# Replacement carburetor for hand-held two-stroke engines

## Who and why
- Repair shops and owners of trimmers, blowers and saws of 25 to 45 cc need a complete spare carburetor that bolts on.
- The engine must run in any position, upside down included.

## Volume and cost
- 200,000 a year.
- Factory cost: 6 euros or less.

## Must fit
- Two M5 bolts, 31 mm apart, tightened to 4 N m. They clamp the carburetor between insulator and air box, whose faces are 32 mm apart.
- Both neighbours have a 16 mm opening, centred between the bolts and free for 3 mm inward.
- The insulator has a crankcase pulse port 10.8 mm above the opening's centre.
- Insulator and air box reach at most 25 mm to each side; beyond that, controls may pass the faces by 3 mm.
- Fuel hoses of 3 mm bore arrive on the left. The tank lies up to 300 mm below.
- The throttle cable (right), a follower rod (left) and the choke rod (left) end in 1.6 mm wire. The follower needs at least 6.5 mm of travel.

## Size and mass
- Within 100 mm wide and 68 mm high, controls included.
- At most 125 g.

## Use
- 3,000 to 12,000 rpm.
- The throttle closes by itself from any position, against 1 N of drag in the cable and 0.5 N in the follower rod.
- It survives a 60 N pull on the cable and 40 N on the choke control.
- The cold-start setting stays where the user puts it.
- A dry carburetor with 300 mm of hose is primed by hand in ten strokes.
- No flooding with 100 kPa of fuel pressure at the inlet.
- Idle speed and both mixtures are set from outside with a screwdriver, and hold under vibration.

## Environment
- Petrol-oil mix with up to 10 % ethanol; -20 to 60 °C; dust and vibration.

The designer's answer:

Positions are in mm from the bore's centre on the engine face: x to the right, y toward the air box, z up.

## What the brief turns into

- Any position and a tank 300 mm below rule out gravity feed. The pulse port offers free pumping power.
- The bolts clamp hard: 4 N m / (0.2 × 5 mm) = 4 kN each.
- Drag on the closing throttle is 1 N at a 10.2 mm cable arm plus 0.5 N at a 6.3 mm rod arm, or 13.4 N mm.
- The smallest engine gives the weakest fuel signal: 25 cc at 12,000 rpm draws at most 5 l/s.

## Running upside down

**1. A diaphragm meters the fuel.** A float bowl is simple, but inverted its float opens the valve and its vent spills. Here a vented diaphragm over a 21 mm chamber pushes a rocking lever, which pulls a needle off its seat.

**2. The spring is sized by flooding.** It gives 0.184 N (0.115 N/mm × 1.6 mm), 2.6 mm from the pin; the needle hangs 2.8 mm from it. On a 1.2 mm seat that holds 0.184 × 2.6 / 2.8 / 1.13 mm² = 151 kPa. The spring can shift 0.1 mm on the lever's dimple, which lowers this to 145 kPa.

**3. The bore narrows to 11.5 mm.** The diaphragm must push the lever with 0.092 N, 5.2 mm from the pin. Over an effective 15.5 mm diameter that takes about 0.5 kPa. The smallest engine's mean flow at 12,000 rpm makes only 0.4 kPa in a plain 15.9 mm bore (25 m/s), but 1.4 kPa in the throat (48 m/s).

**4. Crankcase pulses drive a film pump.** One sheet of 0.1 mm polyester is the pump's diaphragm and both its valves, cut as flaps. Separate valves would add parts and assembly to a 6 euro product.

## Two valves between two bolts

**5. Butterfly plates control the air.** A rotating barrel must be wider than the bore. At about 20 mm it leaves 12 mm of the depth for choke and throat, and needs a large fitted bore. Flat brass plates on 5 mm shafts are cheaper.

**6. The shafts sit at y = 7 and 25.** Fully open, the half plates reach 8.02 and 8.11 mm toward each other, so 18 mm of spacing leaves 1.87 mm between them. They pass the mounting faces by 1.0 and 1.1 mm.

**7. The shafts slant 25 degrees.** Level shafts would run through the mounting bolts; upright ones would cut the pump and metering chambers. At 25 degrees a shaft's axis passes a bolt's at 15.5 × sin 25° = 6.55 mm, which leaves 1.4 mm of metal between shaft bore and bolt hole.

**8. The right ears are joined by a web.** The side is cored for the throttle spring and shafts. Flanges 3 mm thick would bend under 4 kN if they stood free. The left ear is solid.

## Controls that stay put

**9. A torsion spring closes the throttle.** Wire of 0.7 mm in 9.6 coils of 7.1 mm mean diameter gives 10.4 N mm/rad. Wound 123 degrees at idle it gives 22 N mm, and 36 N mm after the 75 degree travel. Both exceed the 13.4 N mm of drag. The wire's stress swings between 720 and 1,150 MPa, an estimated fatigue margin of 1.4. With 6.6 coils and the same 22 N mm at idle it would reach 1,350 MPa, and the margin would be only 1.1.

**10. A cone sets the idle.** The throttle lever's finger rests on the idle screw's cone. One 0.7 mm turn moves the finger 0.175 mm at a 5.8 mm lever, or 1.7 degrees. A compressed spring under the head holds the setting. Wide open, a heel beside the cable arm meets the pump cover, so the stop's torque stays within that lever.

**11. The choke clicks at both ends.** A 2.5 mm ball, pressed by about 15 N (9.8 N/mm × 1.5 mm), drops into a dimple of the shaft. The lever is cranked outward, so that its eye and rod clear the throttle's link lever. A 3.3 mm hole in the plate admits starting air.

**12. Two needles set the mixtures.** Each has a 0.5 mm pitch thread and an O-ring that seals the stem and holds the setting. Check discs keep air out of the metering chamber during priming.

## Priming without flooding the engine

**13. The bulb sucks fuel through.** Squirting fuel into the bore could flood the engine. This bulb draws from the metering chamber and returns the surplus to the tank. It holds about 2.9 cm³, of which valve and seat take some 0.5; the hose holds 2.1 cm³. One rubber moulding is both inlet and outlet valve.

## Making 200,000 a year

- **Body and pump cover:** die-cast A380 aluminium, with draft and cored sides; only working faces and bores are machined. Zinc casts as well but weighs 2.4 times as much, and the mass limit leaves 15 g in hand.
- **Shafts:** C45 bar, turned, milled, drilled, ground and nickel-plated.
- **Control levers and retainer:** stamped steel, zinc-plated. The choke lever is C45, hardened; the throttle lever is case-hardened.
- **Air plates:** flat stamped brass.
- **Idle screw:** cold-headed, with a rolled thread.
- **Needles, nozzle, seats, collar:** turned from free-cutting bar.
- **Needle tip:** fluororubber, moulded onto its needle.
- **Primer base and valve cap:** glass-filled nylon, injection-moulded and welded together, with no face milling.
- **Bulb:** clear polyurethane, injection-moulded.
- **Metering diaphragm:** nitrile-coated silk, formed hot and punched.
- **Gaskets:** punched from nitrile-bound fibre sheet.
- **Small parts:** springs coiled from stainless wire; stainless metering lever, aluminium plugs and diaphragm discs stamped; aluminium button cold-headed; primer valve moulded in nitrile rubber; pump film and check discs cut from polyester sheet.
- **Pipes:** bent brass tube, pressed in.
- **Bought:** screws, E-clips, balls, lever pin, O-rings, inlet screen.

## Order of assembly

1. Press one check seat, with its disc, into the nozzle. Press the nozzle, the other disc and seat, and the inlet pipe into the body, and spread the plugs in their seats.
2. Stake the throttle lever to its shaft at the bench and add collar and spring. Insert the shaft, then fit clip and link lever.
3. Turn the shaft open, slide in the plate, shut it to centre it, and fit its screw.
4. Fit detent spring and ball, then the choke shaft with its staked lever, clips, plate and screw.
5. Fit screen, pump diaphragm, gasket and cover, then the idle screw with its spring.
6. Fit the metering spring, then needle, lever and pin together, and the pin's screw.
7. Build the primer base with cap, ball, valve and elbow. Lay on the riveted diaphragm and gasket, and screw the base to the body with bulb and retainer.
8. Fit both mixture needles; test for leaks and flow.

## Check against the brief

- **Cost, 6 euros:** not costed. Casting, stamping, the one-piece pump film and the combined primer valve serve it.
- **Mounting:** dimensions met. Pitch 31 mm, holes 5.3 mm, depth 32 mm, pulse hole at 10.8 mm. Studs at 30 mm won't fit. The right web's stress under 4 kN is still to be calculated.
- **Passing the faces:** met. The link lever swings 1.9 mm past the engine face, outside the insulator; the choke lever's eye passes the other face by 0.3 mm, outside the air box.
- **Hoses, rods:** met. 4 mm pipes, 1.8 mm eyes; the follower travels 7.7 mm.
- **Size:** met. About 87 mm wide at the worst control positions, 60 mm high.
- **Mass:** met, 110 g.
- **Any position, speed range, 300 mm lift:** to be tested, with 25 and 45 cc. At 3,000 rpm and full throttle the smallest engine's mean flow makes only 0.09 kPa in the throat, against 0.5 kPa needed. The suction of its pulses must be worked out; if it falls short, seat and spring must shrink.
- **Throttle return:** met by calculation, 22 N mm at the weakest point against 13.4 N mm of drag; shaft friction may take up to 8.6 N mm. The spring's fatigue margin is an estimated 1.4 at full strokes. If it breaks, the engine can race on with the trigger released, so before release it must pass an endurance test.
- **60 N on the cable:** to be tested; the slit middle of the shaft is its weakest section. If the follower rod jams, the pull goes through the link lever's flat, which isn't sized for it yet and may need a hardened lever.
- **40 N on the choke:** to be tested. When shut, the thin plate itself is the stop and takes 40 × 18.5 = 740 N mm. Its bending and the pressure on the lever's flat must be calculated first.
- **Choke stays put, settings hold:** detents, spring and O-rings are provided; vibration to be tested.
- **Ten strokes to prime:** to be tested.
- **No flooding at 100 kPa:** met by calculation, 145 kPa with the spring off centre, which covers a spring up to 31 % weak.
- **Outside adjustment:** met, three slotted heads.
- **Fuel, temperature, dust:** to be tested. The shafts have no seals and the vent no filter, so wear must be measured.

Other trade-offs: the return duct runs only 0.5 mm under the bulb's groove. The plate screws sit in the air stream and rely on thread locker; a lost one enters the engine, so its hold in fuel and vibration must be proven before release. The collar has no lead-in for automatic assembly. The choke sets no fast idle.

design.py (build123d, millimetres) builds the pieces and their assembly, and ends with product, the parts list, where each made piece names the folder of its shop programs. Its other words: bodies: what moves as one, the first standing still; joins: how the copies of a body hold; joints: a tree, each at 0 in the pose drawn; after: joints that move first; holds_by: the pair that keeps a setting, or hand, or load; stops: copies that meet at the end of a range; followers: pushed along until they touch; springs: their two ends; order: each copy with the way it comes from, and how far; show: about six seconds of the product at work; stands: false if it is held, hung or bolted down; mounted: what a wall, door or bench holds; comes_out: pulls right out; pushed: stays until it is moved on; slings: cloth or cord fast to two bodies; part_of: the larger machine; limbs: a latch, tab or flap that bends as part of its piece; yearly: how many are made in a year; spec: the ratings, loads, sizes and flows of such a product. Part 1 of 2:

FILE: design.py
"""Diaphragm carburetor with fuel pump and purge bulb, for a hand-held two-stroke engine."""
from math import acos, atan, atan2, cos, degrees, hypot, radians, sin, sqrt, tan

from build123d import *


# ---- Body. Origin: centre of the bore on the engine face; y runs toward the air box.
DEPTH = 32
MID = DEPTH / 2
HALF, LEFT, RIGHT, TOP_RIGHT = 14, -15, 17, 12.7
BOLT_PITCH, BOLT_D, EAR_R = 31, 5.3, 4.9  # two-bolt intake flange, M5 at 31
BORE, BORE_DEPTH = 15.9, 11
THROAT, THROAT_Y, CAST_BORE = 11.5, 17, 14.6
FLANGE, DECK, WAIST = 3, 3, 11.2  # coring between the flanges
LEFT_POCKETS = [(11.5, 29, 5.6, 11), (10.9, 13.6, -11.5, -5.4)]
RIGHT_POCKETS = [(1.5, HALF - DECK), (-6.6, -4.4)]  # over and under the web that carries the right bolt's clamp load from ear to ear
STOCK, DRAFT = 0.4, 3
NOTCH_X, NOTCH_Z, NOTCH_DEPTH = 14.2, -10.2, 2
OVAL, OVAL_SIZE, OVAL_TURN, OVAL_DEPTH = (7.7, 10), (5, 2.8), -20, 1
PULSE_Z, PULSE_D, PULSE_Y = 10.8, 2, 3.3

# ---- Shafts. u runs along them, v across; angles about them start at +y.
SLANT, TRAVEL = 25, 75
THROTTLE_Y, CHOKE_Y = 7, 25
U_LEFT, U_RIGHT, U_SEAT = -18.5, 16.5, 12.2
PAD_D, PAD_H = 6.4, 0.3  # spot-faced thrust pads
SHAFT_BORE, SHAFT_D, END_PLAY = 5, 4.95, 0.05
TENON, LINK_TENON, TENON_PLAY, HEAD_D, HEAD_H = (4, 1.4), (4.3, 1.5), 0.04, 5, 0.9  # diameter, and the flat from the axis
CLIP_D, CLIP_T, GROOVE_W = 3.2, 0.6, 0.7  # DIN 6799 3.2
PLATE_T, PLATE_W, PLATE_HOLE = 0.8, 15.84, 3.2
THROTTLE_PLATE_L, CHOKE_PLATE_L, CHOKE_BLEED = 16.04, 16.22, 3.3
FLAT, FLAT_L, SLIT_W, SAW_D, SAW_OFF = 1.5, 16.2, 0.85, 16, 7
THROTTLE_TURN, CHOKE_TURN = 270 - TRAVEL, 90 - TRAVEL  # the way that each shaft's flat faces
LEVER_T, U_LINK, U_LEVER, U_CHOKE = 1.5, -33, 22.9, -21.5
COLLAR_D, COLLAR_BORE, CHOKE_END = 6, 5.05, 14.8
HUB_R, ARM_L, ARM_R, ARM_TURN, LINK_HOLE, FINGER_V = 3.9, 10.2, 2.4, -90, 1.8, (4, 7.2)
HEEL_L, HEEL_R, HEEL_TURN = 11.2, 1.4, -70
TAB_TURN, TAB_W, TAB_START, TAB_BEND, TAB_L, TAB_NOTCH = -20, 3, 3.8, 0.8, 7.2, 0.8
LINK_HUB, LINK_ARM, LINK_TURN, LINK_FINGER, LINK_FINGER_TURN = 4.4, 6.3, 115, (7.5, 2.4), 190
CHOKE_ARM_TURN, CHOKE_ARM_W, CHOKE_HUB, CRANK_R, CRANK_L, CRANK_BEND, CHOKE_ARM_L = 75, 5, 3.9, 7, 17, 1.5 * LEVER_T, 21
LUG_Y = (15, 20)
COIL_R, COIL_WIRE, COIL_PITCH, COIL_PRELOAD = 3.55, 0.7, 0.73, 123
COIL_LEG, ANCHOR_L, ANCHOR_D, HOOK_R, HOOK_TAIL = 5, 3.5, 0.9, 1.3, 1.2
DETENT_U, BALL_D, DIMPLE_D = -15, 2.5, 1.8

# ---- Coil springs, drawn as tubes: wire, outside, active coils, free length, fitted length
IDLE_SPRING = (0.9, 6.8, 3, 10, 7.8)
DETENT_SPRING = (0.5, 2.5, 7, 7.5, 6)
METERING_SPRING = (0.2, 2.5, 10, 7.3, 5.7)

# ---- Pump side
GASKET_T, GASKET_SET, FILM_T = 0.5, 0.45, 0.1
PUMP, PUMP_D, PUMP_DEPTH, PUMP_WALL = (4.5, 9.5), 10, 2, 30
INLET_PORT, INLET_WELL, OUTLET_PORT, PORT_D, WELL_D = (-9.5, 8), (-5, 9), (6, 19.5), 1.6, 2.5
FLAP_W, FLAP_L, FLAP_GAP, FLAP_LIFT, POCKET_DEPTH = 3.4, 3.5, 1, 15, 1.3
SCREEN_D, SCREEN_T, SCREEN_DEPTH = 5, 0.5, 2
COVER_SCREW, PEGS, PEG_D, PEG_L = (-1, THROAT_Y), [(-11.5, 29), (6.5, 29)], 2, 2.2

# ---- Pump cover and idle screw
COVER_Z = HALF + FILM_T + GASKET_SET
COVER_RIM, COVER_T, COVER_CORNER, PULSE_BOSS = 1.4, 3.4, 6.5, (4.2, 5.2)
SCREW_SEAT, PULSE_ROOM = 2.4, (1.5, 1)
IDLE_Y, IDLE_Z, BOSS_X, BOSS_W, BOSS_FOOT, BOSS_TOP, KNOB_D, KNOB_TOP = 15, 15.6, (21.7, 28), 7, -2, 5.2, 5, 7
BLEND_R = 2
ARM_Y, STOP_W = (17.2, 25), 3.5
IDLE_TIP, CONE_L, CONE_D, IDLE_HEAD = 17, 4.4, (1, 3.2), (6.4, 5.2)
SLOT_W, SLOT_DEPTH = 1, 1.5

# ---- Pipes, for 3 mm fuel hose
PIPE_D, PIPE_WALL, PIPE_SEAT, ELBOW_SEAT = 4, 0.5, 5.1, 5.3  # the elbow's socket ends 1.5 inside the spout's back corner
PIPE_Z, PIPE_LEGS, PIPE_R, PIPE_BEND, PIPE_DROOP = 8.8, (PIPE_SEAT + 4.5, 4.5), 8, 45, 10
ELBOW_Z, ELBOW_LEGS, ELBOW_R, ELBOW_LEAD = -19.3, (ELBOW_SEAT, 4.2), 6, 1.2

# ---- Mixture needles
NEEDLE_Z, LOW_Y, HIGH_Y = -10.2, 10, THROAT_Y
NEEDLE_END, NEEDLE_KNURL, NEEDLE_TOP_D, NEEDLE_PITCH = 25.2, (21.2, 23, 4.8), 3.5, 0.5
NEEDLE_SLOT, NEEDLE_BORE, NEEDLE_TAP, THREAD_X = (0.6, 1), 5.2, 4.45, (13.2, 19)
JET_D, JET_X, TAPER_D, TAPER_L, FEED_D, FEED_X = 0.9, 5.6, (0.5, 1.3), 2, 1.4, 6.7
STEM_D, STEM_BORE, RING, RING_GROOVE, RING_X = 2.4, 2.5, (1.5, 0.6), (1.55, 0.8), 9.2  # O-ring 1.5 x 0.6, squeezed 21%
WELL_X, FUEL_WELL_D, FUEL_WELL_TOP, IDLE_PORTS = 2.5, 4.2, -9.2, [(2.5, 8.4), (1.8, 9.9), (3.2, 10.5)]
PLUG_D, PLUG_T, PLUG_DEPTH = 5, 0.6, 0.8
NOZZLE_D, NOZZLE_L, CAGE_D, CAGE_L, SPRAY_SLOT = 3.6, 5.2, 2.6, 2.6, (1, 3.4)
SEAT_L, SEAT_FLANGE, CHECK_PORT, DISC_D, DISC_T, IDLE_CHECK_OFF, IDLE_CHECK_LIFT = 1.6, (4, 0.4), 1.3, 2.2, 0.2, 2.3, 0.4
PRESS, SCREEN_PRESS, PLUG_PRESS, PIPE_PRESS, ELBOW_PRESS, BALL_PRESS, KNURL_AT = 0.03, 0.05, 0.08, 0.07, 0.05, 0.07, 3.5

# ---- Metering side
CHAMBER_D, FLOOR_Z, LEVER_ROOF = 21, -12, -8.8
NEEDLE_X, PIVOT_X, SPRING_X, PIVOT_Z = -8, -5.2, -2.6, -10.8
ROCKER_Z, ROCKER_T, ROCKER_W, ROCKER_X, FORK_W, ROCKER_EAR, ROCKER_SWING = -13.3, 0.4, 2.8, (-9, 0.5), 1.1, 3.2, 8.7
ROCKER_INSIDE, EAR_HOLE = 4, 1.6
SPRING_ARM, SPRING_DIMPLE = SPRING_X - PIVOT_X, (1.1, 0.4)  # the dimple's top and its height
PIN_D, PIN_L, PIN_Y, PIN_SCREW, PIN_PROUD = 1.5, 12, 8.7, (-7.25, 10.9), 0.1
PIN_GROOVE, POCKET_DRAFT = (PIN_D + 0.1, PIN_L + 0.4), 1.5  # width and length at the pin's axis
SEAT_Z, SEAT_D, GUIDE_D, GUIDE_MOUTH, NEEDLE_SQUARE, NEEDLE_L, TIP_STEM, TIP_ANGLE = -3, 1.2, 2.9, 3.7, 2, 8.25, (1.2, 1.2), 60
DIAPHRAGM_T, DISH, FOLD_R, FOLD_DEPTH, FOLD_BEND = 0.25, 0.3, (5.6, 6.8, 8.5, 10), 1, 1.2
DISH_PLATE, BUTTON_D, RIVET_D, BUTTON_GAP, STROKE = (10, 0.3), 2.6, 1.6, 0.2, 0.88
PURGE_FLAT, PURGE_RISE, PURGE_DEPTH = 9.4, 35, 4.3  # the purge drilling starts on a cast flat, steeply enough for the chuck to clear the face
PURGE_Y, PURGE_D, PIPS, PIP_D, PIP_L = 29, 1.4, [(-12.8, 0), (0, -13.2)], 1.6, 2

# ---- Primer
BASE_Z = -HALF - GASKET_SET - DIAPHRAGM_T
BASE_T, BASE_W, WING_W, WING_Y = 5.6, 29.5, 34, 2.5
SCREW_GRID = (23, 24)
SPOUT_X, SPOUT_D, SOCKET_L, STUB = -23.8, 7.6, ELBOW_LEAD + ELBOW_SEAT, (-19, 3, 1.4)
AIR_DEPTH, DUCT_Z, PURGE_DUCT, PLUG_BALL, VENT_X, VENT_Z = 1.4, -18.15, -3.1, 2.5, 8.3, 2.2
VALVE_SEAT, VALVE_HOLE, VALVE_NECK, VALVE_ROOM, SUCTION_R = 1.5, 3.4, 1.2, 4.4, 3.6
CAP_D, CAP_T, CAP_LEAD, CAP_SHEAR = 4.9, 1, 0.3, 0.2  # ultrasonic shear joint: its lead-in, and its interference a side
UMBRELLA_D, UMBRELLA_RIM, UMBRELLA_SET, BEAD_D, STEM_L = 10, 0.65, 0.15, 4.2, 2.2
BILL_L, BILL_BORE, LIPS, LIP_LAND, KNIFE_W = 2, 1.7, 0.9, 0.4, 1.6
BULB_D, BULB_H, BULB_WALL, BULB_FLANGE, BULB_GROOVE = 18, 18.7, 1, (22, 1.1), 0.9
RETAINER_T, RETAINER_EAR, RETAINER_LIP = 1.5, 3.1, (15.6, 31.6)

BASE_END = BASE_Z - BASE_T
LIFT = BULB_H - BASE_END - BULB_GROOVE
BELOW, ABOVE = (Align.CENTER, Align.CENTER, Align.MAX), (Align.CENTER, Align.CENTER, Align.MIN)
X, Y, Z = Vector(1, 0, 0), Vector(0, 1, 0), Vector(0, 0, 1)
S, C = sin(radians(SLANT)), cos(radians(SLANT))
U = Vector(C, 0, S)


def uv(u, v):
    """x and z of a point along and across the shafts."""
    return u * C - v * S, u * S + v * C


def polar(r, angle):
    return r * cos(radians(angle)), r * sin(radians(angle))


def on_shaft(y, u=0, turn=0):
    return Plane(origin=(0, y, 0), x_dir=Y, z_dir=U).location * Location((0, 0, u), (0, 0, turn))


def turned(*profile):
    """A round solid about z from (radius, z) points."""
    with BuildPart() as p:
        with BuildSketch(Plane.XZ):
            Polygon(*profile, align=None)
        revolve()
    return p.part


def drafted(sketch, amount, angle, edge=0, mode=Mode.ADD):
    """Extrudes a sketch with draft, and rounds the edge of its narrow end; a negative angle widens."""
    for face in sketch.faces():
        way = face.normal_at() * amount
        prism = Solid.extrude(face, way)
        prism = prism.draft([f for f in prism.faces() if abs(f.normal_at().dot(way)) < 1e-4], Plane(origin=face.center(), z_dir=way), angle)
        add(prism.fillet(edge, prism.faces().sort_by(Axis((0, 0, 0), way * angle))[-1].edges()) if edge else prism, mode=mode)


def hole(at, along, d, depth, **more):
    """depth is that of the full diameter."""
    return dict(at=Vector(at), along=Vector(along).normalized(), d=d, depth=depth, **more)


def drilled(holes):
    """The room that each drill, reamer and tap leaves."""
    for h in holes:
        r, depth = h.get("ream", h["d"]) / 2, h["depth"]
        point = 0 if h.get("flat") else h["d"] / 2 * POINT
        mouth = [(r, -1)]
        if "tap" in h:
            mouth = [(h["tap"] / 2, -1), (h["tap"] / 2, h["tap_depth"]), (r, h["tap_depth"])]
        if "countersink" in h:
            wide = h["countersink"] / 2
            mouth = [(wide, -1), (wide, 0), (r, wide - r)]
        yield Plane(origin=h["at"], z_dir=h["along"]).location * turned((0, -1), *mouth, (r, depth), (0, depth + point))


def cross_drilling(centre, radius, rise, port, d):
    """From a round chamber's wall, square to it, to an upright port; it leaves the gasket's land whole."""
    way = Vector(*port, centre[2]) - Vector(centre)
    level = way.normalized()
    return hole(Vector(centre) + level * radius, level * cos(rise) + Z * sin(rise), d, (way.length - radius) / cos(rise))


CORNERS = [(sx * SCREW_GRID[0] / 2, MID + sy * SCREW_GRID[1] / 2) for sy in (-1, 1) for sx in (-1, 1)]
BALL_Y = CHOKE_Y - SHAFT_D / 2 - sqrt(BALL_D**2 - DIMPLE_D**2) / 2
DETENT_X, DETENT_Z = uv(DETENT_U, 0)
DETENT_END = BALL_Y - sqrt(BALL_D**2 - (DETENT_SPRING[1] - 2 * DETENT_SPRING[0]) ** 2) / 2 - DETENT_SPRING[4]
WELLS = [(WELL_X, LOW_Y), (WELL_X, HIGH_Y)]
CHECKS = [Vector(WELL_X, HIGH_Y, FUEL_WELL_TOP), Vector(FEED_X, LOW_Y + IDLE_CHECK_OFF, FLOOR_Z)]  # main and idle: both keep air out of the chamber

MIXTURE_Y, SHAFT_Y, POINT = (LOW_Y, HIGH_Y), (THROTTLE_Y, CHOKE_Y), tan(radians(31))
LEFT_PAD, RIGHT_PAD = U_LEFT - PAD_H, U_SEAT + PAD_H

ENGINE_FACE_HOLES = {
    "mounting holes": [hole((x, 0, 0), Y, BOLT_D, DEPTH + 0.5) for x in (-BOLT_PITCH / 2, BOLT_PITCH / 2)],
    "pulse hole": [hole((0, 0, PULSE_Z), Y, PULSE_D, PULSE_Y + 0.5, countersink=2.6)],
}
CHOKE_FACE_HOLES = {"detent": [hole((DETENT_X, DEPTH, DETENT_Z), -Y, BALL_D + 0.1, DEPTH - DETENT_END, flat=True)]}
PUMP_FACE_HOLES = {
    "cover screw hole": [hole((*COVER_SCREW, HALF), -Z, 3.3, 7.1, tap=4, tap_depth=6.05, pitch=0.7, flat=True)],
    "peg holes": [hole((*p, HALF), -Z, PEG_D + 0.2, PEG_L) for p in PEGS],
    "pulse riser": [hole((0, PULSE_Y, HALF), -Z, PORT_D, HALF - PULSE_Z - 0.2)],
    "flap ports": [hole((*p, HALF), -Z, PORT_D, HALF - PIPE_Z - 0.4) for p in (INLET_PORT, OUTLET_PORT)],
    "inlet well": [hole((*INLET_WELL, HALF), -Z, WELL_D, 4.2)],
    "passage to the inlet needle": [hole((NEEDLE_X, MID, HALF - SCREEN_DEPTH), -Z, 2, HALF - SCREEN_DEPTH - SEAT_Z - 1.6)],
}
METERING_FACE_HOLES = {
    "base screw holes": [hole((*c, -HALF), Z, 2.5, 5.8, tap=3, tap_depth=5, pitch=0.5) for c in CORNERS],
    "fuel wells": [hole((*w, FLOOR_Z), Z, FUEL_WELL_D, FUEL_WELL_TOP - FLOOR_Z, flat=True) for w in WELLS],
    "nozzle seat": [hole((WELL_X, HIGH_Y, FUEL_WELL_TOP), Z, NOZZLE_D - 0.2, 6.5, ream=NOZZLE_D)],
    "main feed hole": [hole((FEED_X, HIGH_Y, FLOOR_Z), Z, FEED_D, NEEDLE_Z - FLOOR_Z - 0.4)],
    "idle check valve's cage": [hole(CHECKS[1], Z, CAGE_D - 0.1, SEAT_L + 0.5, ream=CAGE_D)],  # opens sideways into the low needle's bore
    "purge port": [hole((0, PURGE_Y, -HALF), Z, PURGE_D, PURGE_DEPTH)],
    "inlet needle's guide": [hole((NEEDLE_X, MID, LEVER_ROOF), Z, GUIDE_D, SEAT_Z - LEVER_ROOF - (GUIDE_D - SEAT_D) / 2 * POINT)],
    "pin screw hole": [hole((*PIN_SCREW, PIVOT_Z + PIN_D / 2), Z, 2.05, 3.9, tap=2.5, tap_depth=3.2, pitch=0.45)],
    "pip holes": [hole((x, MID + y, -HALF), Z, PIP_D + 0.2, PIP_L - 0.3) for x, y in PIPS],
}
PLUG_SEATS = [hole((*w, FLOOR_Z), Z, PLUG_D, PLUG_DEPTH, flat=True) for w in WELLS]
NEEDLE_SIDE_HOLES = {
    "needle bores": [hole((RIGHT, y, NEEDLE_Z), -X, 3.5, NEEDLE_BORE, tap=4, tap_depth=NEEDLE_TAP, pitch=NEEDLE_PITCH) for y in MIXTURE_Y],
    "O-ring bores": [hole((RIGHT - NEEDLE_BORE, y, NEEDLE_Z), -X, STEM_D, RIGHT - NEEDLE_BORE - JET_X - (STEM_D - JET_D) / 2 * POINT, ream=STEM_BORE) for y in MIXTURE_Y],
}
LEFT_SHAFT_HOLES = {
    "thrust pads": [hole(Y * y + U * (LEFT_PAD - STOCK), U, PAD_D + 0.6, STOCK, flat=True) for y in SHAFT_Y],
    "shaft bores": [hole(Y * y + U * LEFT_PAD, U, SHAFT_BORE - 0.2, RIGHT_PAD - LEFT_PAD + 1.5, ream=SHAFT_BORE) for y in SHAFT_Y],
}
RIGHT_SHAFT_HOLES = {"thrust pads": [hole(Y * y + U * (RIGHT_PAD + STOCK), -U, PAD_D + 0.6, STOCK, flat=True) for y in SHAFT_Y]}
PIPE_SOCKET = hole((LEFT, INLET_PORT[1], PIPE_Z), X, PIPE_D - 0.2, PIPE_SEAT, ream=PIPE_D - PIPE_PRESS, countersink=PIPE_D + 0.3)
PURGE_DRILLING = cross_drilling((0, MID, FLOOR_Z - 0.8), PURGE_FLAT, radians(PURGE_RISE), (0, PURGE_Y), 1.3)
JIG_HOLES = [
    hole((on_shaft(THROTTLE_Y, U_SEAT) * Pos(COIL_LEG, COIL_R)).position, -U, ANCHOR_D, ANCHOR_L - 0.3),  # anchors the throttle spring
    PIPE_SOCKET,
    *[cross_drilling((*PUMP, HALF - PUMP_DEPTH / 2), PUMP_D / 2 - PUMP_DEPTH / 2 * tan(radians(PUMP_WALL)), -radians(PUMP_WALL), port, 1.3) for port in (INLET_WELL, OUTLET_PORT)],
    PURGE_DRILLING,
    hole((NEEDLE_X, MID, SEAT_Z), Z, SEAT_D, 1.8),
    *[hole((JET_X, y, NEEDLE_Z), -X, JET_D, 1.5) for y in MIXTURE_Y],
    *[hole((*p, FUEL_WELL_TOP), Z, 0.6, 2.8) for p in IDLE_PORTS],
]

# ---- Body
def body_blank():
    """The outside of the casting, with stock on its four faces."""
    top = HALF + STOCK
    with BuildPart() as p:
        with BuildSketch(Plane.XZ.offset(STOCK)) as face:
            Polygon((LEFT, top), (LEFT, 0), uv(U_LEFT, 5), (LEFT, (U_LEFT - LEFT * C) / S), (LEFT, -top), (RIGHT, -top), (RIGHT, 0),
                    uv(U_RIGHT, -4), (TOP_RIGHT, (U_RIGHT - TOP_RIGHT * C) / S), (TOP_RIGHT, top), align=None)
            with GridLocations(BOLT_PITCH, 0, 2, 1):
                Circle(EAR_R)
            fillet([v for v in face.vertices() if abs(abs(v.Y) - EAR_R) < 0.3], 1.2)
        extrude(amount=-DEPTH - 2 * STOCK)
        # right side, cored between the flanges down to the shafts' seat
        with BuildPart(mode=Mode.PRIVATE) as pocket:
            with BuildSketch(Plane.YZ.offset(uv(U_SEAT, 5)[0])):
                for z0, z1 in RIGHT_POCKETS:
                    with Locations((MID, (z0 + z1) / 2)):
                        RectangleRounded(DEPTH - 2 * FLANGE, z1 - z0, 1)
            extrude(amount=12, taper=-2)
            with BuildSketch(Plane.XZ):
                Polygon((0, 0), (0, -HALF), (uv(U_SEAT, -2.8)[0], -HALF), uv(U_SEAT, -2.8), uv(U_SEAT, 9), align=None)
            extrude(amount=-DEPTH, mode=Mode.SUBTRACT)
            with Locations(on_shaft(THROTTLE_Y, U_LEVER - TAB_L - 0.5)):  # room for the lever's tab under the deck
                Box(6.5, 6.3, 4, align=Align.MIN)
        add(pocket.part, mode=Mode.SUBTRACT)
        with Locations(*[on_shaft(y, u) * Rot(flip, 0, 0) for y in SHAFT_Y for u, flip in ((LEFT_PAD - STOCK, 180), (RIGHT_PAD + STOCK, 0))]):
            Cone(PAD_D / 2 + 1.5, PAD_D / 2 - STOCK, 1.5 + STOCK, align=BELOW)
        # left side, cored behind the inlet boss and between the shafts
        with BuildSketch(Plane.YZ.offset(-WAIST)) as floors:
            for y0, y1, z0, z1 in LEFT_POCKETS:
                with Locations(((y0 + y1) / 2, (z0 + z1) / 2)):
                    RectangleRounded(y1 - y0, z1 - z0, 1)
        drafted(floors.sketch, -9, -2, 0.6, Mode.SUBTRACT)
        # lug that stops the open choke
        with BuildPart(mode=Mode.PRIVATE) as lug:
            with BuildSketch(Plane.XZ):
                tip = uv(U_CHOKE - LEVER_T, -CHOKE_ARM_W / 2)
                Polygon(uv(U_LEFT + 2, 1.5), uv(U_CHOKE - LEVER_T, 1.5), tip, (tip[0], 0.5 - HALF), (LEFT + 1, 0.1 - HALF), align=None)
            extrude(amount=-DEPTH)
            with BuildSketch(Plane.YZ.offset(LEFT + 1)):
                with Locations((sum(LUG_Y) / 2, -HALF)):
                    Rectangle(LUG_Y[1] - LUG_Y[0], 2 * HALF)
            extrude(amount=-8, taper=2, mode=Mode.INTERSECT)
            with Locations(on_shaft(CHOKE_Y, U_CHOKE, CHOKE_ARM_TURN + TRAVEL)):
                Box(DEPTH, CHOKE_ARM_W, DEPTH, mode=Mode.SUBTRACT)
        add(lug.part)
    return p.part


def air_core():
    """The air way as cast: throttle bore, diffuser, venturi and choke bore."""
    mouth, neck = BORE / 2 - 0.25, CAST_BORE / 2
    with BuildPart() as p:
        with BuildSketch():
            with BuildLine():
                Polyline((THROAT / 2, THROAT_Y), (neck, BORE_DEPTH), (mouth, -STOCK), (0, -STOCK), (0, DEPTH + STOCK), (mouth, DEPTH + STOCK), (neck, DEPTH - BORE_DEPTH))
                TangentArc((THROAT / 2, THROAT_Y), (neck, DEPTH - BORE_DEPTH), tangent=polar(1, 90 - DRAFT))
            make_face()
        revolve(axis=Axis.Y)
    return p.part


def bolt_core():
    """Two pins that meet in the solid left ear."""
    r = BOLT_D / 2 - 0.25
    return Location((-BOLT_PITCH / 2, 0, 0), (-90, 0, 0)) * turned((0, -STOCK), (r, -STOCK), (r - 0.5, THROAT_Y), (r, DEPTH + STOCK), (0, DEPTH + STOCK))


def face_cores():
    """The oval recess and the corner notch of the engine face."""
    with BuildPart() as p:
        with BuildSketch(Plane.XZ.offset(STOCK)):
            with Locations(OVAL):
                SlotOverall(*OVAL_SIZE, rotation=OVAL_TURN)
        extrude(amount=-STOCK - OVAL_DEPTH, taper=DRAFT)
        with BuildSketch(Plane.XZ.offset(STOCK)):
            with Locations((NOTCH_X + 4, NOTCH_Z - 4)):
                RectangleRounded(8, 8, 0.6)
        extrude(amount=-STOCK - NOTCH_DEPTH, taper=DRAFT)
    return p.part


def pump_cores():
    """Pump chamber and screen well."""
    wall = tan(radians(PUMP_WALL))
    with BuildPart() as p:
        with Locations((*PUMP, HALF + STOCK)):
            Cone(PUMP_D / 2 - PUMP_DEPTH * wall, PUMP_D / 2 + STOCK * wall, PUMP_DEPTH + STOCK, align=BELOW)
        fillet(p.edges().sort_by(Axis.Z)[0], 0.5)
        with Locations((NEEDLE_X, MID, HALF + STOCK)):
            r, step = SCREEN_D / 2, -STOCK - SCREEN_DEPTH / 2
            add(turned((0, 0), (r + 0.05, 0), (r - SCREEN_PRESS / 2, step), (r - 0.5, step), (r - 0.6, -STOCK - SCREEN_DEPTH), (0, -STOCK - SCREEN_DEPTH)))
    return p.part


def metering_cores():
    """Metering chamber, with the places of lever, spring, pin and screw."""
    flare = 2 * (PIVOT_Z + HALF + STOCK) * tan(radians(POCKET_DRAFT))  # from the pin's axis out to the cast face
    with BuildPart() as p:
        with Locations((0, MID, -HALF - STOCK)):
            Cone(CHAMBER_D / 2 + 0.1, CHAMBER_D / 2 - 0.5, HALF + STOCK + FLOOR_Z, align=ABOVE)
        split(bisect_by=Plane(origin=PURGE_DRILLING["at"], z_dir=PURGE_DRILLING["along"]), keep=Keep.BOTTOM)  # flat, square to the purge drilling
        fillet(p.faces().sort_by(Axis.Z)[-1].edges(), 0.5)
        for at, wide, long, corner, roof in [
            ((PIVOT_X - 0.1, MID), 4.2, 5.4, 0.6, LEVER_ROOF),
            ((PIVOT_X, PIN_Y + PIN_L / 2), PIN_GROOVE[0] + flare, PIN_GROOVE[1] + flare, 0.4, PIVOT_Z + PIN_D / 2),
            ((PIN_SCREW[0] + 0.5, PIN_SCREW[1]), 3.9, 2.9, 1, PIVOT_Z + PIN_D / 2),  # the thread starts above the pin
            ((-12.2, 22.2), 2.4, 4.6, 1, -9.8),  # cores the choke shaft's boss
        ]:
            with BuildSketch(Plane.XY.offset(-HALF - STOCK)) as s:
                with Locations(at):
                    RectangleRounded(wide, long, corner)
            drafted(s.sketch, roof + HALF + STOCK, POCKET_DRAFT)
        for at, d, roof in [((SPRING_X, MID), METERING_SPRING[1] + 0.4, ROCKER_TOP + METERING_SPRING[4]),
                            ((NEEDLE_X, MID), GUIDE_MOUTH, LEVER_ROOF),  # the needle's guide is drilled from one level
                            (PIN_SCREW, 5.4, PIVOT_Z - PIN_D / 2 + PIN_PROUD)]:  # the screw's head bears on the pin
            with Locations((*at, -HALF - STOCK)):
                Cone(d / 2 + 0.15, d / 2, roof + HALF + STOCK, align=ABOVE)
    return p.part


def leads(way):
    """Tapered pins that core the larger holes of one side ahead of the drill."""
    holes = [*PUMP_FACE_HOLES["cover screw hole"], *NEEDLE_SIDE_HOLES["needle bores"], PIPE_SOCKET,
             *(h for name in ("base screw holes", "fuel wells", "inlet needle's guide") for h in METERING_FACE_HOLES[name])]
    for h in holes:
        if h["along"] == way:
            r, depth = h["d"] / 2 - 0.1, min(h["depth"] - 0.3, 2.5 * h["d"])
            yield Plane(origin=h["at"], z_dir=way).location * turned((0, -1), (r, -1), (r - 0.25, depth), (0, depth))


def body_casting():
    with BuildPart() as p:
        add(body_blank())
        add([air_core(), bolt_core(), face_cores(), pump_cores(), metering_cores()], mode=Mode.SUBTRACT)
        add([pin for way in (X, -X, Z, -Z) for pin in leads(way)], mode=Mode.SUBTRACT)
    return p.part


def make_body():
    with BuildPart() as p:
        add(body_casting())
        with Locations((0, MID, 0)):
            Box(2 * BOLT_PITCH, DEPTH, 2 * HALF, mode=Mode.INTERSECT)
        with Locations((0, BORE_DEPTH / 2, 0), (0, DEPTH - BORE_DEPTH / 2, 0)):
            Cylinder(BORE / 2, BORE_DEPTH, rotation=(90, 0, 0), mode=Mode.SUBTRACT)
        faces = ENGINE_FACE_HOLES | CHOKE_FACE_HOLES | PUMP_FACE_HOLES | METERING_FACE_HOLES | NEEDLE_SIDE_HOLES | LEFT_SHAFT_HOLES
        for room in drilled(sum([*faces.values(), *RIGHT_SHAFT_HOLES.values()], PLUG_SEATS + JIG_HOLES)):
            add(room, mode=Mode.SUBTRACT)
    return p.part


# ---- Throttle and choke
def tenon_section(d, flat, play=0):
    with BuildSketch() as s:
        Circle(d / 2 + play)
        with Locations((flat + play, 0)):
            Rectangle(d, d, align=(Align.MIN, Align.CENTER), mode=Mode.SUBTRACT)
    return s.sketch


def rivet_head():
    return turned((0, 0), (HEAD_D / 2, 0), (HEAD_D / 2, HEAD_H / 2), (HEAD_D / 2 - 0.7, HEAD_H), (0, HEAD_H))


TAIL = rivet_head().volume / tenon_section(*TENON).area


def tenon(staked):
    """The flatted end that carries a lever: with its head, or with the tail that becomes it."""
    with BuildPart() as p:
        extrude(tenon_section(*TENON), LEVER_T + (0 if staked else TAIL))
        if staked:
            with Locations((0, 0, LEVER_T)):
                add(rivet_head())
    return p.part


def groove(u):
    return [(SHAFT_D / 2, u), (CLIP_D / 2, u), (CLIP_D / 2, u + GROOVE_W), (SHAFT_D / 2, u + GROOVE_W)]


CLIP_PLAY = (GROOVE_W - CLIP_T) / 2
LEFT_GROOVE, RIGHT_GROOVE, U_COLLAR = LEFT_PAD - END_PLAY - CLIP_T - CLIP_PLAY, RIGHT_PAD + END_PLAY - CLIP_PLAY, RIGHT_PAD + END_PLAY
LINK_END = U_LINK - LEVER_T + 0.15  # short of the lever's face, so that the screw clamps it
LINK_SCREW_HOLE = hole((0, 0, LINK_END), Z, 2.05, 6.6, tap=2.5, tap_depth=5.7, pitch=0.45)
THROTTLE_HOLES = [hole((FLAT, 0, 0), -X, 2.5, SHAFT_D, tap=3, tap_depth=SHAFT_D - 0.5), hole((FLAT, 0, 0), -X, 3.1, FLAT - PLATE_T / 2)]
CHOKE_HOLES = [hole((-PLATE_T / 2, 0, 0), -X, 2.5, 3.5, tap=3, tap_depth=3),
               *[hole((*polar(SHAFT_D / 2, a), DETENT_U), (*polar(-1, a), 0), DIMPLE_D, 0.5) for a in (180 - CHOKE_TURN, 180 - CHOKE_TURN - TRAVEL)]]
SLIT_RUN = (PLATE_W + 0.1) - 2 * sqrt((SAW_D / 2) ** 2 - SAW_OFF**2)


def make_throttle_shaft(staked=True):
    """The throttle lever is riveted on at the bench, with a collet on the solid length behind it; the link lever is screwed on."""
    r = SHAFT_D / 2
    with BuildPart() as p:
        add(turned((0, U_LINK), (r, U_LINK), *groove(LEFT_GROOVE), (r, U_LEVER), (0, U_LEVER)))
        with Locations((0, 0, U_LEVER)):
            add(tenon(staked))
        with BuildSketch(Plane.XY.offset(LINK_END)):
            add(tenon_section(*LINK_TENON))
        extrude(amount=U_LINK - LINK_END)
        with Locations((FLAT + r, 0, 0)):
            Box(SHAFT_D, SHAFT_D, FLAT_L, mode=Mode.SUBTRACT)
        with BuildSketch(Plane.YZ.offset(-PLATE_T / 2)):  # slit, sawn from both sides; the screw draws it shut
            with GridLocations(2 * SAW_OFF, 0, 2, 1):
                SlotCenterToCenter(SLIT_RUN, SAW_D, rotation=90)
        extrude(amount=SLIT_W, mode=Mode.SUBTRACT)
        add(list(drilled([*THROTTLE_HOLES, LINK_SCREW_HOLE])), mode=Mode.SUBTRACT)
    return p.part


def make_choke_shaft(staked=True):
    r = SHAFT_D / 2
    with BuildPart() as p:
        add(turned((0, U_CHOKE), (r, U_CHOKE), *groove(LEFT_GROOVE), *groove(RIGHT_GROOVE), (r, CHOKE_END - 0.4), (r - 0.4, CHOKE_END), (0, CHOKE_END)))
        with Locations(Location((0, 0, U_CHOKE), (180, 0, 0))):
            add(tenon(staked))
        with Locations((r - PLATE_T / 2, 0, 0)):
            Box(SHAFT_D, SHAFT_D, FLAT_L, mode=Mode.SUBTRACT)
        add(list(drilled(CHOKE_HOLES)), mode=Mode.SUBTRACT)
    return p.part


def valve_plate(length, bleed=0):
    """x lies along the shaft."""
    with BuildPart() as p:
        with BuildSketch():
            Ellipse(PLATE_W / 2, length / 2)
            Circle(PLATE_HOLE / 2, mode=Mode.SUBTRACT)
            if bleed:
                with Locations((0, 4.8)):
                    Circle(bleed / 2, mode=Mode.SUBTRACT)
        extrude(amount=PLATE_T)
    return p.part


def make_throttle_plate():
    return valve_plate(THROTTLE_PLATE_L)


def make_choke_plate():
    return valve_plate(CHOKE_PLATE_L, CHOKE_BLEED)


def make_collar():
    with BuildPart() as p:
        Cylinder(COLLAR_D / 2, U_LEVER - U_COLLAR, align=ABOVE)
        Hole(COLLAR_BORE / 2)
    return p.part


def strip(points, bend, thickness):
    """The section of a bent strip from its middle line."""
    with BuildSketch() as s:
        with BuildLine():
            FilletPolyline(*points, radius=bend + thickness / 2)
        trace(line_width=thickness)
    return s.sketch


# The finger's edge lies on the idle screw's cone where that leaves the lever's outer face.
CONE_SLOPE = (CONE_D[1] - CONE_D[0]) / 2 / CONE_L
CONE_AT_LEVER = CONE_D[0] / 2 + CONE_SLOPE * ((U_LEVER + LEVER_T - IDLE_Z * S) / C - IDLE_TIP)
FINGER_Y = IDLE_Y - THROTTLE_Y - CONE_AT_LEVER / sqrt(1 - (CONE_SLOPE * S / C) ** 2)


def throttle_lever_face():
    with BuildSketch() as s:
        Polygon((0, 0), polar(HUB_R - 0.2, 35), (FINGER_Y, FINGER_V[0]), (FINGER_Y, FINGER_V[1]), (FINGER_Y - 2.5, FINGER_V[1]), polar(HUB_R - 0.1, 115), align=None)
        fillet(s.vertices().filter_by(lambda v: v.X > FINGER_Y - 3), 0.8)
        Circle(HUB_R)
        SlotCenterPoint(polar(ARM_L / 2, ARM_TURN), (0, 0), 2 * ARM_R)
        SlotCenterPoint(polar(HEEL_L / 2, HEEL_TURN), (0, 0), 2 * HEEL_R)
        roots = [polar(HUB_R, 35), polar(HUB_R, ARM_TURN - 40), polar(HEEL_L, HEEL_TURN - 7)]
        fillet([s.vertices().sort_by_distance(at)[0] for at in roots], 1.5)
        with Locations(polar(ARM_L, ARM_TURN)):
            Circle(LINK_HOLE / 2, mode=Mode.SUBTRACT)
        add(tenon_section(*TENON, TENON_PLAY), rotation=THROTTLE_TURN, mode=Mode.SUBTRACT)
    return s.sketch


# The spring's hook lies round the tab, on the floor of its notch.
TAB_R = TAB_START + TAB_BEND + LEVER_T / 2
HOOK_AT = (TAB_R, TAB_W / 2 - TAB_NOTCH - sqrt((HOOK_R - COIL_WIRE / 2) ** 2 - (LEVER_T / 2) ** 2))
COIL_END = TAB_TURN + degrees(atan2(*HOOK_AT[::-1]) - acos((COIL_R + HOOK_R) / hypot(*HOOK_AT)))
COIL_ANGLE, HOOK_ANGLE = 9 * 360 + (COIL_END - 90) % 360, COIL_END - TAB_TURN + 180
HOOK_LEG = sqrt(hypot(*HOOK_AT) ** 2 - (COIL_R + HOOK_R) ** 2)
COIL_U, COIL_L = U_COLLAR + COIL_WIRE / 2, COIL_PITCH * COIL_ANGLE / 360
NOTCH_AT = U_LEVER - COIL_U - COIL_L - 0.1


def make_throttle_lever():
    """Cable arm, the heel that stops it wide open, idle finger, and the notched tab for the spring."""
    with BuildPart() as p:
        extrude(throttle_lever_face(), LEVER_T)
        with BuildSketch(Plane.XZ.rotated((0, 0, TAB_TURN))):
            add(strip([(HUB_R - 1, LEVER_T / 2), (TAB_R, LEVER_T / 2), (TAB_R, -TAB_L)], TAB_BEND, LEVER_T))
        extrude(amount=TAB_W / 2, both=True)
        with Locations(Rot(0, 0, TAB_TURN) * Location((TAB_R, TAB_W / 2, -NOTCH_AT), (0, 90, 0))):
            Cylinder(TAB_NOTCH, 2 * LEVER_T, mode=Mode.SUBTRACT)
    return p.part


def make_link_lever():
    with BuildPart() as p:
        with BuildSketch() as s:
            Circle(LINK_HUB)
            SlotCenterPoint(polar(LINK_ARM / 2, LINK_TURN), (0, 0), 2 * ARM_R + 0.4)
            with Locations(polar(LINK_FINGER[0] / 2, LINK_FINGER_TURN)):
                RectangleRounded(*LINK_FINGER, 0.75, rotation=LINK_FINGER_TURN)
            fillet(s.vertices().filter_by(lambda v: abs(hypot(v.X, v.Y) - LINK_HUB) < 0.01 and v.X < LINK_HUB - 0.1), 0.8)
            with Locations(polar(LINK_ARM, LINK_TURN)):
                Circle(LINK_HOLE / 2, mode=Mode.SUBTRACT)
            add(tenon_section(*LINK_TENON, TENON_PLAY), rotation=THROTTLE_TURN, mode=Mode.SUBTRACT)
        extrude(amount=LEVER_T)
    return p.part


def choke_hub():
    with BuildSketch() as s:
        Circle(CHOKE_HUB)
        add(tenon_section(*TENON, TENON_PLAY), rotation=CHOKE_TURN - CHOKE_ARM_TURN, mode=Mode.SUBTRACT)
    return s.sketch


def make_choke_lever():
    """Cranked outward past the link lever, which its eye and the rod in it stay clear of; the arm lies along x."""
    mid = LEVER_T / 2
    with BuildPart() as p:
        with BuildSketch(Plane.XZ):
            add(strip([(CHOKE_HUB - 1.5, mid), (CRANK_R, mid), (CRANK_R, mid - CRANK_L), (CHOKE_ARM_L - CHOKE_ARM_W / 2, mid - CRANK_L)], CRANK_BEND, LEVER_T))
        extrude(amount=CHOKE_ARM_W / 2, both=True)
        extrude(choke_hub(), LEVER_T)
        with Locations((CHOKE_ARM_L - CHOKE_ARM_W / 2, 0, mid - CRANK_L)):
            Cylinder(CHOKE_ARM_W / 2, LEVER_T)
            Cylinder(LINK_HOLE / 2, LEVER_T, mode=Mode.SUBTRACT)
    return p.part


def coil_path():
    """From the end that stands in the body, round the coil, to the hook."""
    coil = Edge.make_helix(COIL_PITCH, COIL_L, COIL_R).rotate(Axis.Z, 90)
    with BuildLine() as anchor:
        FilletPolyline((-COIL_LEG, 0, -ANCHOR_L), (-COIL_LEG, 0, 0), (0, 0, 0), radius=HOOK_R)
    with BuildLine() as hook:
        Line((0, 0), (HOOK_LEG, 0))
        bend = JernArc((HOOK_LEG, 0), X, HOOK_R, -HOOK_ANGLE)
        PolarLine(bend @ 1, HOOK_TAIL, -HOOK_ANGLE)
    first, last = (Plane(origin=coil @ t, x_dir=coil % t, z_dir=Z - (coil % t) * (coil % t).Z).location for t in (0, 1))
    return [first * e for e in anchor.edges().sort_by(Axis.X)] + [coil] + [last * e for e in hook.edges()]


def make_throttle_spring():  # wound up by its preload
    with BuildPart() as p:
        for edge in coil_path():
            with BuildSketch(Plane(origin=edge @ 0, z_dir=edge % 0)):
                Circle(COIL_WIRE / 2)
            sweep(path=edge, is_frenet=True)
    return p.part


def coil_spring(wire, outer, coils, free, fitted):
    with BuildPart() as p:
        Cylinder(outer / 2, fitted, align=ABOVE)
        Hole(outer / 2 - wire)
    return p.part

def make_idle_spring():
    return coil_spring(*IDLE_SPRING)


def make_detent_spring():
    return coil_spring(*DETENT_SPRING)


def make_metering_spring():
    return coil_spring(*METERING_SPRING)


# ---- Pump side
def cover_outline(left=LEFT, right=-LEFT, inset=0.3, corner=COVER_CORNER):
    with BuildSketch() as s:
        with Locations(((left + right) / 2, MID)):
            Rectangle(right - left, DEPTH - 2 * inset)
        front_right, *others = s.vertices().sort_by_distance((right, 0, 0))
        fillet(front_right, corner)
        fillet(s.vertices().filter_by(lambda v: any((Vector(v) - Vector(o)).length < 0.01 for o in others)), 1.5)
    return s.sketch


def fuel_pockets():
    """Over the inlet flap, and from the outlet flap round the screw to the screen."""
    half, rear = FLAP_W / 2 + FLAP_GAP, 26.3
    with BuildSketch() as s:
        Polygon((INLET_PORT[0] - half, INLET_PORT[1] - FLAP_L), (INLET_WELL[0] + 1.5, INLET_PORT[1] - FLAP_L),
                (INLET_WELL[0] + 1.5, INLET_PORT[1] + half), (INLET_PORT[0] - half, INLET_PORT[1] + half), align=None)
        a, b, inner = NEEDLE_X, OUTLET_PORT[0], OUTLET_PORT[1] + FLAP_L
        Polygon((a - 2.3, MID - 2.3), (a + 2.3, MID - 2.3), (a + 2.3, inner), (b - half, inner), (b - half, OUTLET_PORT[1] - half),
                (b + half, OUTLET_PORT[1] - half), (b + half, rear), (a - 2.3, rear), align=None)
        fillet(s.vertices(), 1.2)
    return s.sketch


def pump_sheet():
    """What gasket and diaphragm have in common."""
    with BuildSketch() as s:
        add(cover_outline())
        with Locations((TOP_RIGHT, MID)):
            Rectangle(DEPTH, DEPTH, align=(Align.MAX, Align.CENTER), mode=Mode.INTERSECT)
        for places, d in [([COVER_SCREW], 4.2), (PEGS, PEG_D + 0.2), ([(0, PULSE_Y)], 2)]:
            with Locations(*places):
                Circle(d / 2, mode=Mode.SUBTRACT)
    return s.sketch


def make_pump_gasket():
    with BuildPart() as p:
        with BuildSketch():
            add(pump_sheet())
            add(fuel_pockets(), mode=Mode.SUBTRACT)
            with Locations(PUMP):
                Circle(PUMP_D / 2, mode=Mode.SUBTRACT)
        extrude(amount=GASKET_T)
    return p.part


def make_pump_diaphragm():
    """Two flaps, each freed by a U-shaped window."""
    r = (FLAP_W + FLAP_GAP) / 2
    with BuildPart() as p:
        with BuildSketch():
            add(pump_sheet())
            with BuildSketch(mode=Mode.PRIVATE) as window:
                with BuildLine():
                    FilletPolyline((-r, FLAP_GAP / 2 - FLAP_L), (-r, r), (r, r), (r, FLAP_GAP / 2 - FLAP_L), radius=r - 0.5)
                    offset(amount=FLAP_GAP / 2)
                make_face()
            with Locations(Pos(*INLET_PORT), Location((*OUTLET_PORT, 0), 180)):
                add(window.sketch, mode=Mode.SUBTRACT)
            with Locations((INLET_WELL[0] - 0.4, INLET_WELL[1] - 0.5)):
                RectangleRounded(WELL_D + 1.2, WELL_D + 1, 0.8, mode=Mode.SUBTRACT)
            with Locations((NEEDLE_X, MID)):
                Circle(2, mode=Mode.SUBTRACT)
        extrude(amount=FILM_T)
    return p.part


COVER_HOLES = [hole((BOSS_X[1], IDLE_Y, IDLE_Z - COVER_Z), -X, 3.3, BOSS_X[1] - BOSS_X[0] + 2.6, tap=4, tap_depth=BOSS_X[1] - BOSS_X[0] + 1.5),
               cross_drilling((*PUMP, PULSE_ROOM[0] / 2), (PUMP_D - PULSE_ROOM[1]) / 2, atan(PULSE_ROOM[1] / PULSE_ROOM[0]), (0, PULSE_Y), 1.2)]  # pulse passage


def cover_cores():
    """Fuel pockets, pulse chamber and the pulse's riser."""
    with BuildPart() as p:
        drafted(fuel_pockets(), POCKET_DEPTH, 5)
        with Locations(PUMP):
            Cone(PUMP_D / 2, PUMP_D / 2 - PULSE_ROOM[1], PULSE_ROOM[0], align=ABOVE)
        with Locations((0, PULSE_Y)):
            Cone(0.95, 0.8, PULSE_BOSS[1] - 1.8, align=ABOVE)
    return p.part


def pip(d, high):
    with BuildPart() as p:
        Cone(d / 2 + high * tan(radians(2)), d / 2, high, align=ABOVE)
        fillet(p.edges().sort_by(Axis.Z)[-1], 0.4)
    return p.part


def cover_crown():
    with BuildPart() as p:
        loft([Pos(0, 0, COVER_RIM) * cover_outline(LEFT + 1.6, -LEFT - 0.3, 0.6, COVER_CORNER - 0.3), Pos(0, 0, COVER_T) * cover_outline(-10.3, 12.4, 2, 4.2)], ruled=True)
        fillet(p.faces().sort_by(Axis.Z)[-1].edges(), 1)
    return p.part


def cover_casting():
    knob = (sum(BOSS_X) / 2 - 0.3, IDLE_Y)
    with BuildPart() as p:
        drafted(cover_outline(), COVER_RIM, DRAFT)
        add(cover_crown())
        with Locations((0, PULSE_Y)):
            add(pip(*PULSE_BOSS))
        with BuildSketch() as arm:
            with Locations((BOSS_X[1] - 0.5, sum(ARM_Y) / 2)):
                RectangleRounded(18, ARM_Y[1] - ARM_Y[0], 1.2, align=(Align.MAX, Align.CENTER))
        drafted(arm.sketch, COVER_T - 0.2, DRAFT, 0.8)
        with BuildSketch() as boss:
            with Locations((sum(BOSS_X) / 2, IDLE_Y + 0.5)):
                RectangleRounded(BOSS_X[1] - BOSS_X[0], BOSS_W + 1, 1.2)
        drafted(boss.sketch, BOSS_TOP, 1, 0.6)
        drafted(boss.sketch, BOSS_FOOT, 1, 0.4)
        with BuildSketch(Plane.XZ.offset(-ARM_Y[0])) as stop:  # wide-open stop, square to the lever's heel
            v = polar(HEEL_L, HEEL_TURN + TRAVEL)[1] + HEEL_R
            (x0, z0), (x1, z1) = uv(U_LEVER - 0.2, v), uv(U_LEVER + LEVER_T + 1.5, v)
            Polygon((x0 - 0.1, 0.3), (x0, z0 - COVER_Z), (x1, z1 - COVER_Z), (x1 + 0.1, 0.3), align=None)
        extrude(stop.sketch, STOP_W, Y)
        with BuildSketch(Plane.XZ.offset(-ARM_Y[0] - 0.3)) as blend:  # blend from the arm into the boss
            with Locations((BOSS_X[0] + 0.1 - BLEND_R, COVER_T - 0.4 + BLEND_R)):
                Rectangle(BLEND_R + 1.2, BLEND_R, align=(Align.MIN, Align.MAX))
                Circle(BLEND_R, mode=Mode.SUBTRACT)
        extrude(blend.sketch, 1.6, Y)
        with Locations((*knob, BOSS_TOP - 2)):
            add(pip(KNOB_D, KNOB_TOP - BOSS_TOP + 2))
        with Locations((*knob, BOSS_FOOT)):
            Cone(1.2, 1.7, 0.5, align=BELOW)
        with Locations(*PEGS):
            Cone(PEG_D / 2 - 0.1, PEG_D / 2, PEG_L, align=BELOW)
        add(cover_cores(), mode=Mode.SUBTRACT)
        with Locations(COVER_SCREW):
            add(turned((0, 0), (2.15, 0), (2.25, SCREW_SEAT), (4.15, SCREW_SEAT), (4.3, COVER_T), (0, COVER_T)), mode=Mode.SUBTRACT)
    return p.part


def make_pump_cover():
    with BuildPart() as p:
        add(cover_casting())
        add(list(drilled(COVER_HOLES)), mode=Mode.SUBTRACT)
    return p.part


IDLE_SHANK = BOSS_X[1] + IDLE_SPRING[4] - IDLE_TIP


def make_idle_screw():
    r, top = IDLE_HEAD[0] / 2, IDLE_SHANK + IDLE_HEAD[1]
    with BuildPart() as p:
        add(turned((0, 0), (CONE_D[0] / 2, 0), (CONE_D[1] / 2, CONE_L), (2, CONE_L + 0.4), (2, IDLE_SHANK), (r, IDLE_SHANK), (r, top), (0, top)))
        fillet(p.edges().sort_by(Axis.Z)[-1], 1.2)
        with Locations((0, 0, top)):
            Box(2 * r, SLOT_W, 2 * SLOT_DEPTH, mode=Mode.SUBTRACT)
    return p.part


def bent_pipe(legs, radius, angle):
    """Starts along x and bends toward y."""
    with BuildPart() as p:
        with BuildLine() as path:
            first = Line((0, 0), (legs[0], 0))
            bend = JernArc(first @ 1, first % 1, radius, angle)
            Line(bend @ 1, bend @ 1 + (bend % 1) * legs[1])
        with BuildSketch(Plane.YZ):
            Circle(PIPE_D / 2)
            Circle(PIPE_D / 2 - PIPE_WALL, mode=Mode.SUBTRACT)
        sweep(path=path.line)
    return p.part


def make_inlet_pipe():
    return bent_pipe(PIPE_LEGS, PIPE_R, PIPE_BEND)


def make_elbow():
    return bent_pipe(ELBOW_LEGS, ELBOW_R, 90)


# ---- Mixture circuits
NEEDLE_TIP = JET_X - TAPER_L * (JET_D - TAPER_D[0]) / (TAPER_D[1] - TAPER_D[0]) + NEEDLE_PITCH  # drawn one turn off its seat


def needle_profile():
    """Radius against x in the body: taper, stem, thread, knurled collar, slotted end."""
    a, b, knurl = NEEDLE_KNURL
    return [(TAPER_D[0] / 2, NEEDLE_TIP), (TAPER_D[1] / 2, NEEDLE_TIP + TAPER_L), (TAPER_D[1] / 2, RING_X - 1.6), (STEM_D / 2, RING_X - 1), (STEM_D / 2, THREAD_X[0]),
            (1.6, THREAD_X[0]), (2, THREAD_X[0] + 0.4), (2, a), (knurl / 2, a + 0.4), (knurl / 2, b - 0.4), (NEEDLE_TOP_D / 2, b),
            (NEEDLE_TOP_D / 2, NEEDLE_END - 0.3), (NEEDLE_TOP_D / 2 - 0.3, NEEDLE_END)]


def make_mixture_needle():
    with BuildPart() as p:
        add(turned((0, 0), *[(r, x - NEEDLE_TIP) for r, x in needle_profile()], (0, NEEDLE_END - NEEDLE_TIP)))
        with Locations((0, 0, RING_X - RING_GROOVE[1] / 2 - NEEDLE_TIP)):
            add(disc(STEM_BORE, RING_GROOVE[1], RING_GROOVE[0]), mode=Mode.SUBTRACT)
        with Locations((0, 0, NEEDLE_END - NEEDLE_TIP)):
            Box(NEEDLE_TOP_D, NEEDLE_SLOT[0], 2 * NEEDLE_SLOT[1], mode=Mode.SUBTRACT)
    return p.part


def make_nozzle():
    """The outlet is a slot that runs down the cage's walls, so that fuel passes round the lifted disc."""
    r = (NOZZLE_D + PRESS) / 2
    with BuildPart() as p:
        add(turned((CAGE_D / 2, 0), (r, 0), (r, NOZZLE_L - 0.4), (r - 0.15, NOZZLE_L), (0, NOZZLE_L), (0, CAGE_L), (CAGE_D / 2, CAGE_L)))
        with Locations((0, 0, NOZZLE_L)):
            Box(SPRAY_SLOT[0], 2 * NOZZLE_D, SPRAY_SLOT[1], align=BELOW, mode=Mode.SUBTRACT)
    return p.part


def make_check_seat():
    """Pressed home on its flange, which sets the disc's lift and the nozzle's height."""
    r, port, flange = (CAGE_D + PRESS) / 2, CHECK_PORT / 2, SEAT_FLANGE[0] / 2
    return turned((port, -SEAT_FLANGE[1]), (flange, -SEAT_FLANGE[1]), (flange, 0), (r, 0), (r, SEAT_L - 0.2), (r - 0.1, SEAT_L), (port, SEAT_L))


def disc(d, thickness, bore=0):
    with BuildPart() as p:
        Cylinder(d / 2, thickness, align=ABOVE)
        if bore:
            Hole(bore / 2)
    return p.part


def make_check_disc():
    return disc(DISC_D, DISC_T)


def make_welch_plug():  # goes in domed and loose; a punch flattens it, which spreads it into its seat
    return disc(PLUG_D + PLUG_PRESS, PLUG_T)


# ---- Metering side. The lever is drawn as its spring holds it: hanging on its pin, with the fork against the needle.
NECK_D, NECK_L, NECK_FLARE, NEEDLE_HEAD = FORK_W - 0.2, ROCKER_T + 0.1, 0.1, (1.6, 0.4)
ROCKER_TOP, EAR_HIGH = ROCKER_Z + ROCKER_T, PIVOT_Z - ROCKER_Z - (EAR_HOLE - PIN_D) / 2
NEEDLE_FOOT = ROCKER_TOP - NECK_FLARE * (FORK_W - NECK_D) / (NEEDLE_HEAD[0] - NECK_D)


def make_inlet_needle():
    """Square, so that fuel passes its flats; the neck's flanks flare, so that the fork can tilt in it."""
    with BuildPart() as p:
        r, end = NEEDLE_HEAD[0] / 2, -NECK_L - NEEDLE_HEAD[1]
        add(turned((0, end), (r, end), (r, -NECK_L - NECK_FLARE), (NECK_D / 2, -NECK_L), (NECK_D / 2, 0), (r, NECK_FLARE), (r + 1, NECK_FLARE + 1), (r + 1, NEEDLE_L), (0, NEEDLE_L)))
        Box(NEEDLE_SQUARE, NEEDLE_SQUARE, 3 * NEEDLE_L, mode=Mode.INTERSECT)
        with Locations((0, 0, NEEDLE_L)):
            Cylinder(TIP_STEM[0] / 2, TIP_STEM[1], align=BELOW, mode=Mode.SUBTRACT)
    return p.part


def make_needle_tip():
    """A cone, moulded into the needle's end."""
    seat, slope, r = SEAT_Z - NEEDLE_FOOT - NEEDLE_L + 0.02, tan(radians(TIP_ANGLE / 2)), NEEDLE_SQUARE / 2 - 0.05
    return turned((0, -TIP_STEM[1]), (TIP_STEM[0] / 2, -TIP_STEM[1]), (TIP_STEM[0] / 2, 0), (r, 0), (r, seat - (r - SEAT_D / 2) / slope),
                  (0.4, seat + (SEAT_D / 2 - 0.4) / slope), (0, seat + (SEAT_D / 2 - 0.4) / slope))


def rocker_web():
    with BuildSketch() as s:
        with Locations((sum(ROCKER_X) / 2 - PIVOT_X, 0)):
            RectangleRounded(ROCKER_X[1] - ROCKER_X[0], ROCKER_W, 0.3)
        with Locations((NEEDLE_X - PIVOT_X - 1, 0)):
            SlotCenterToCenter(2.4, FORK_W, mode=Mode.SUBTRACT)
    return s.sketch
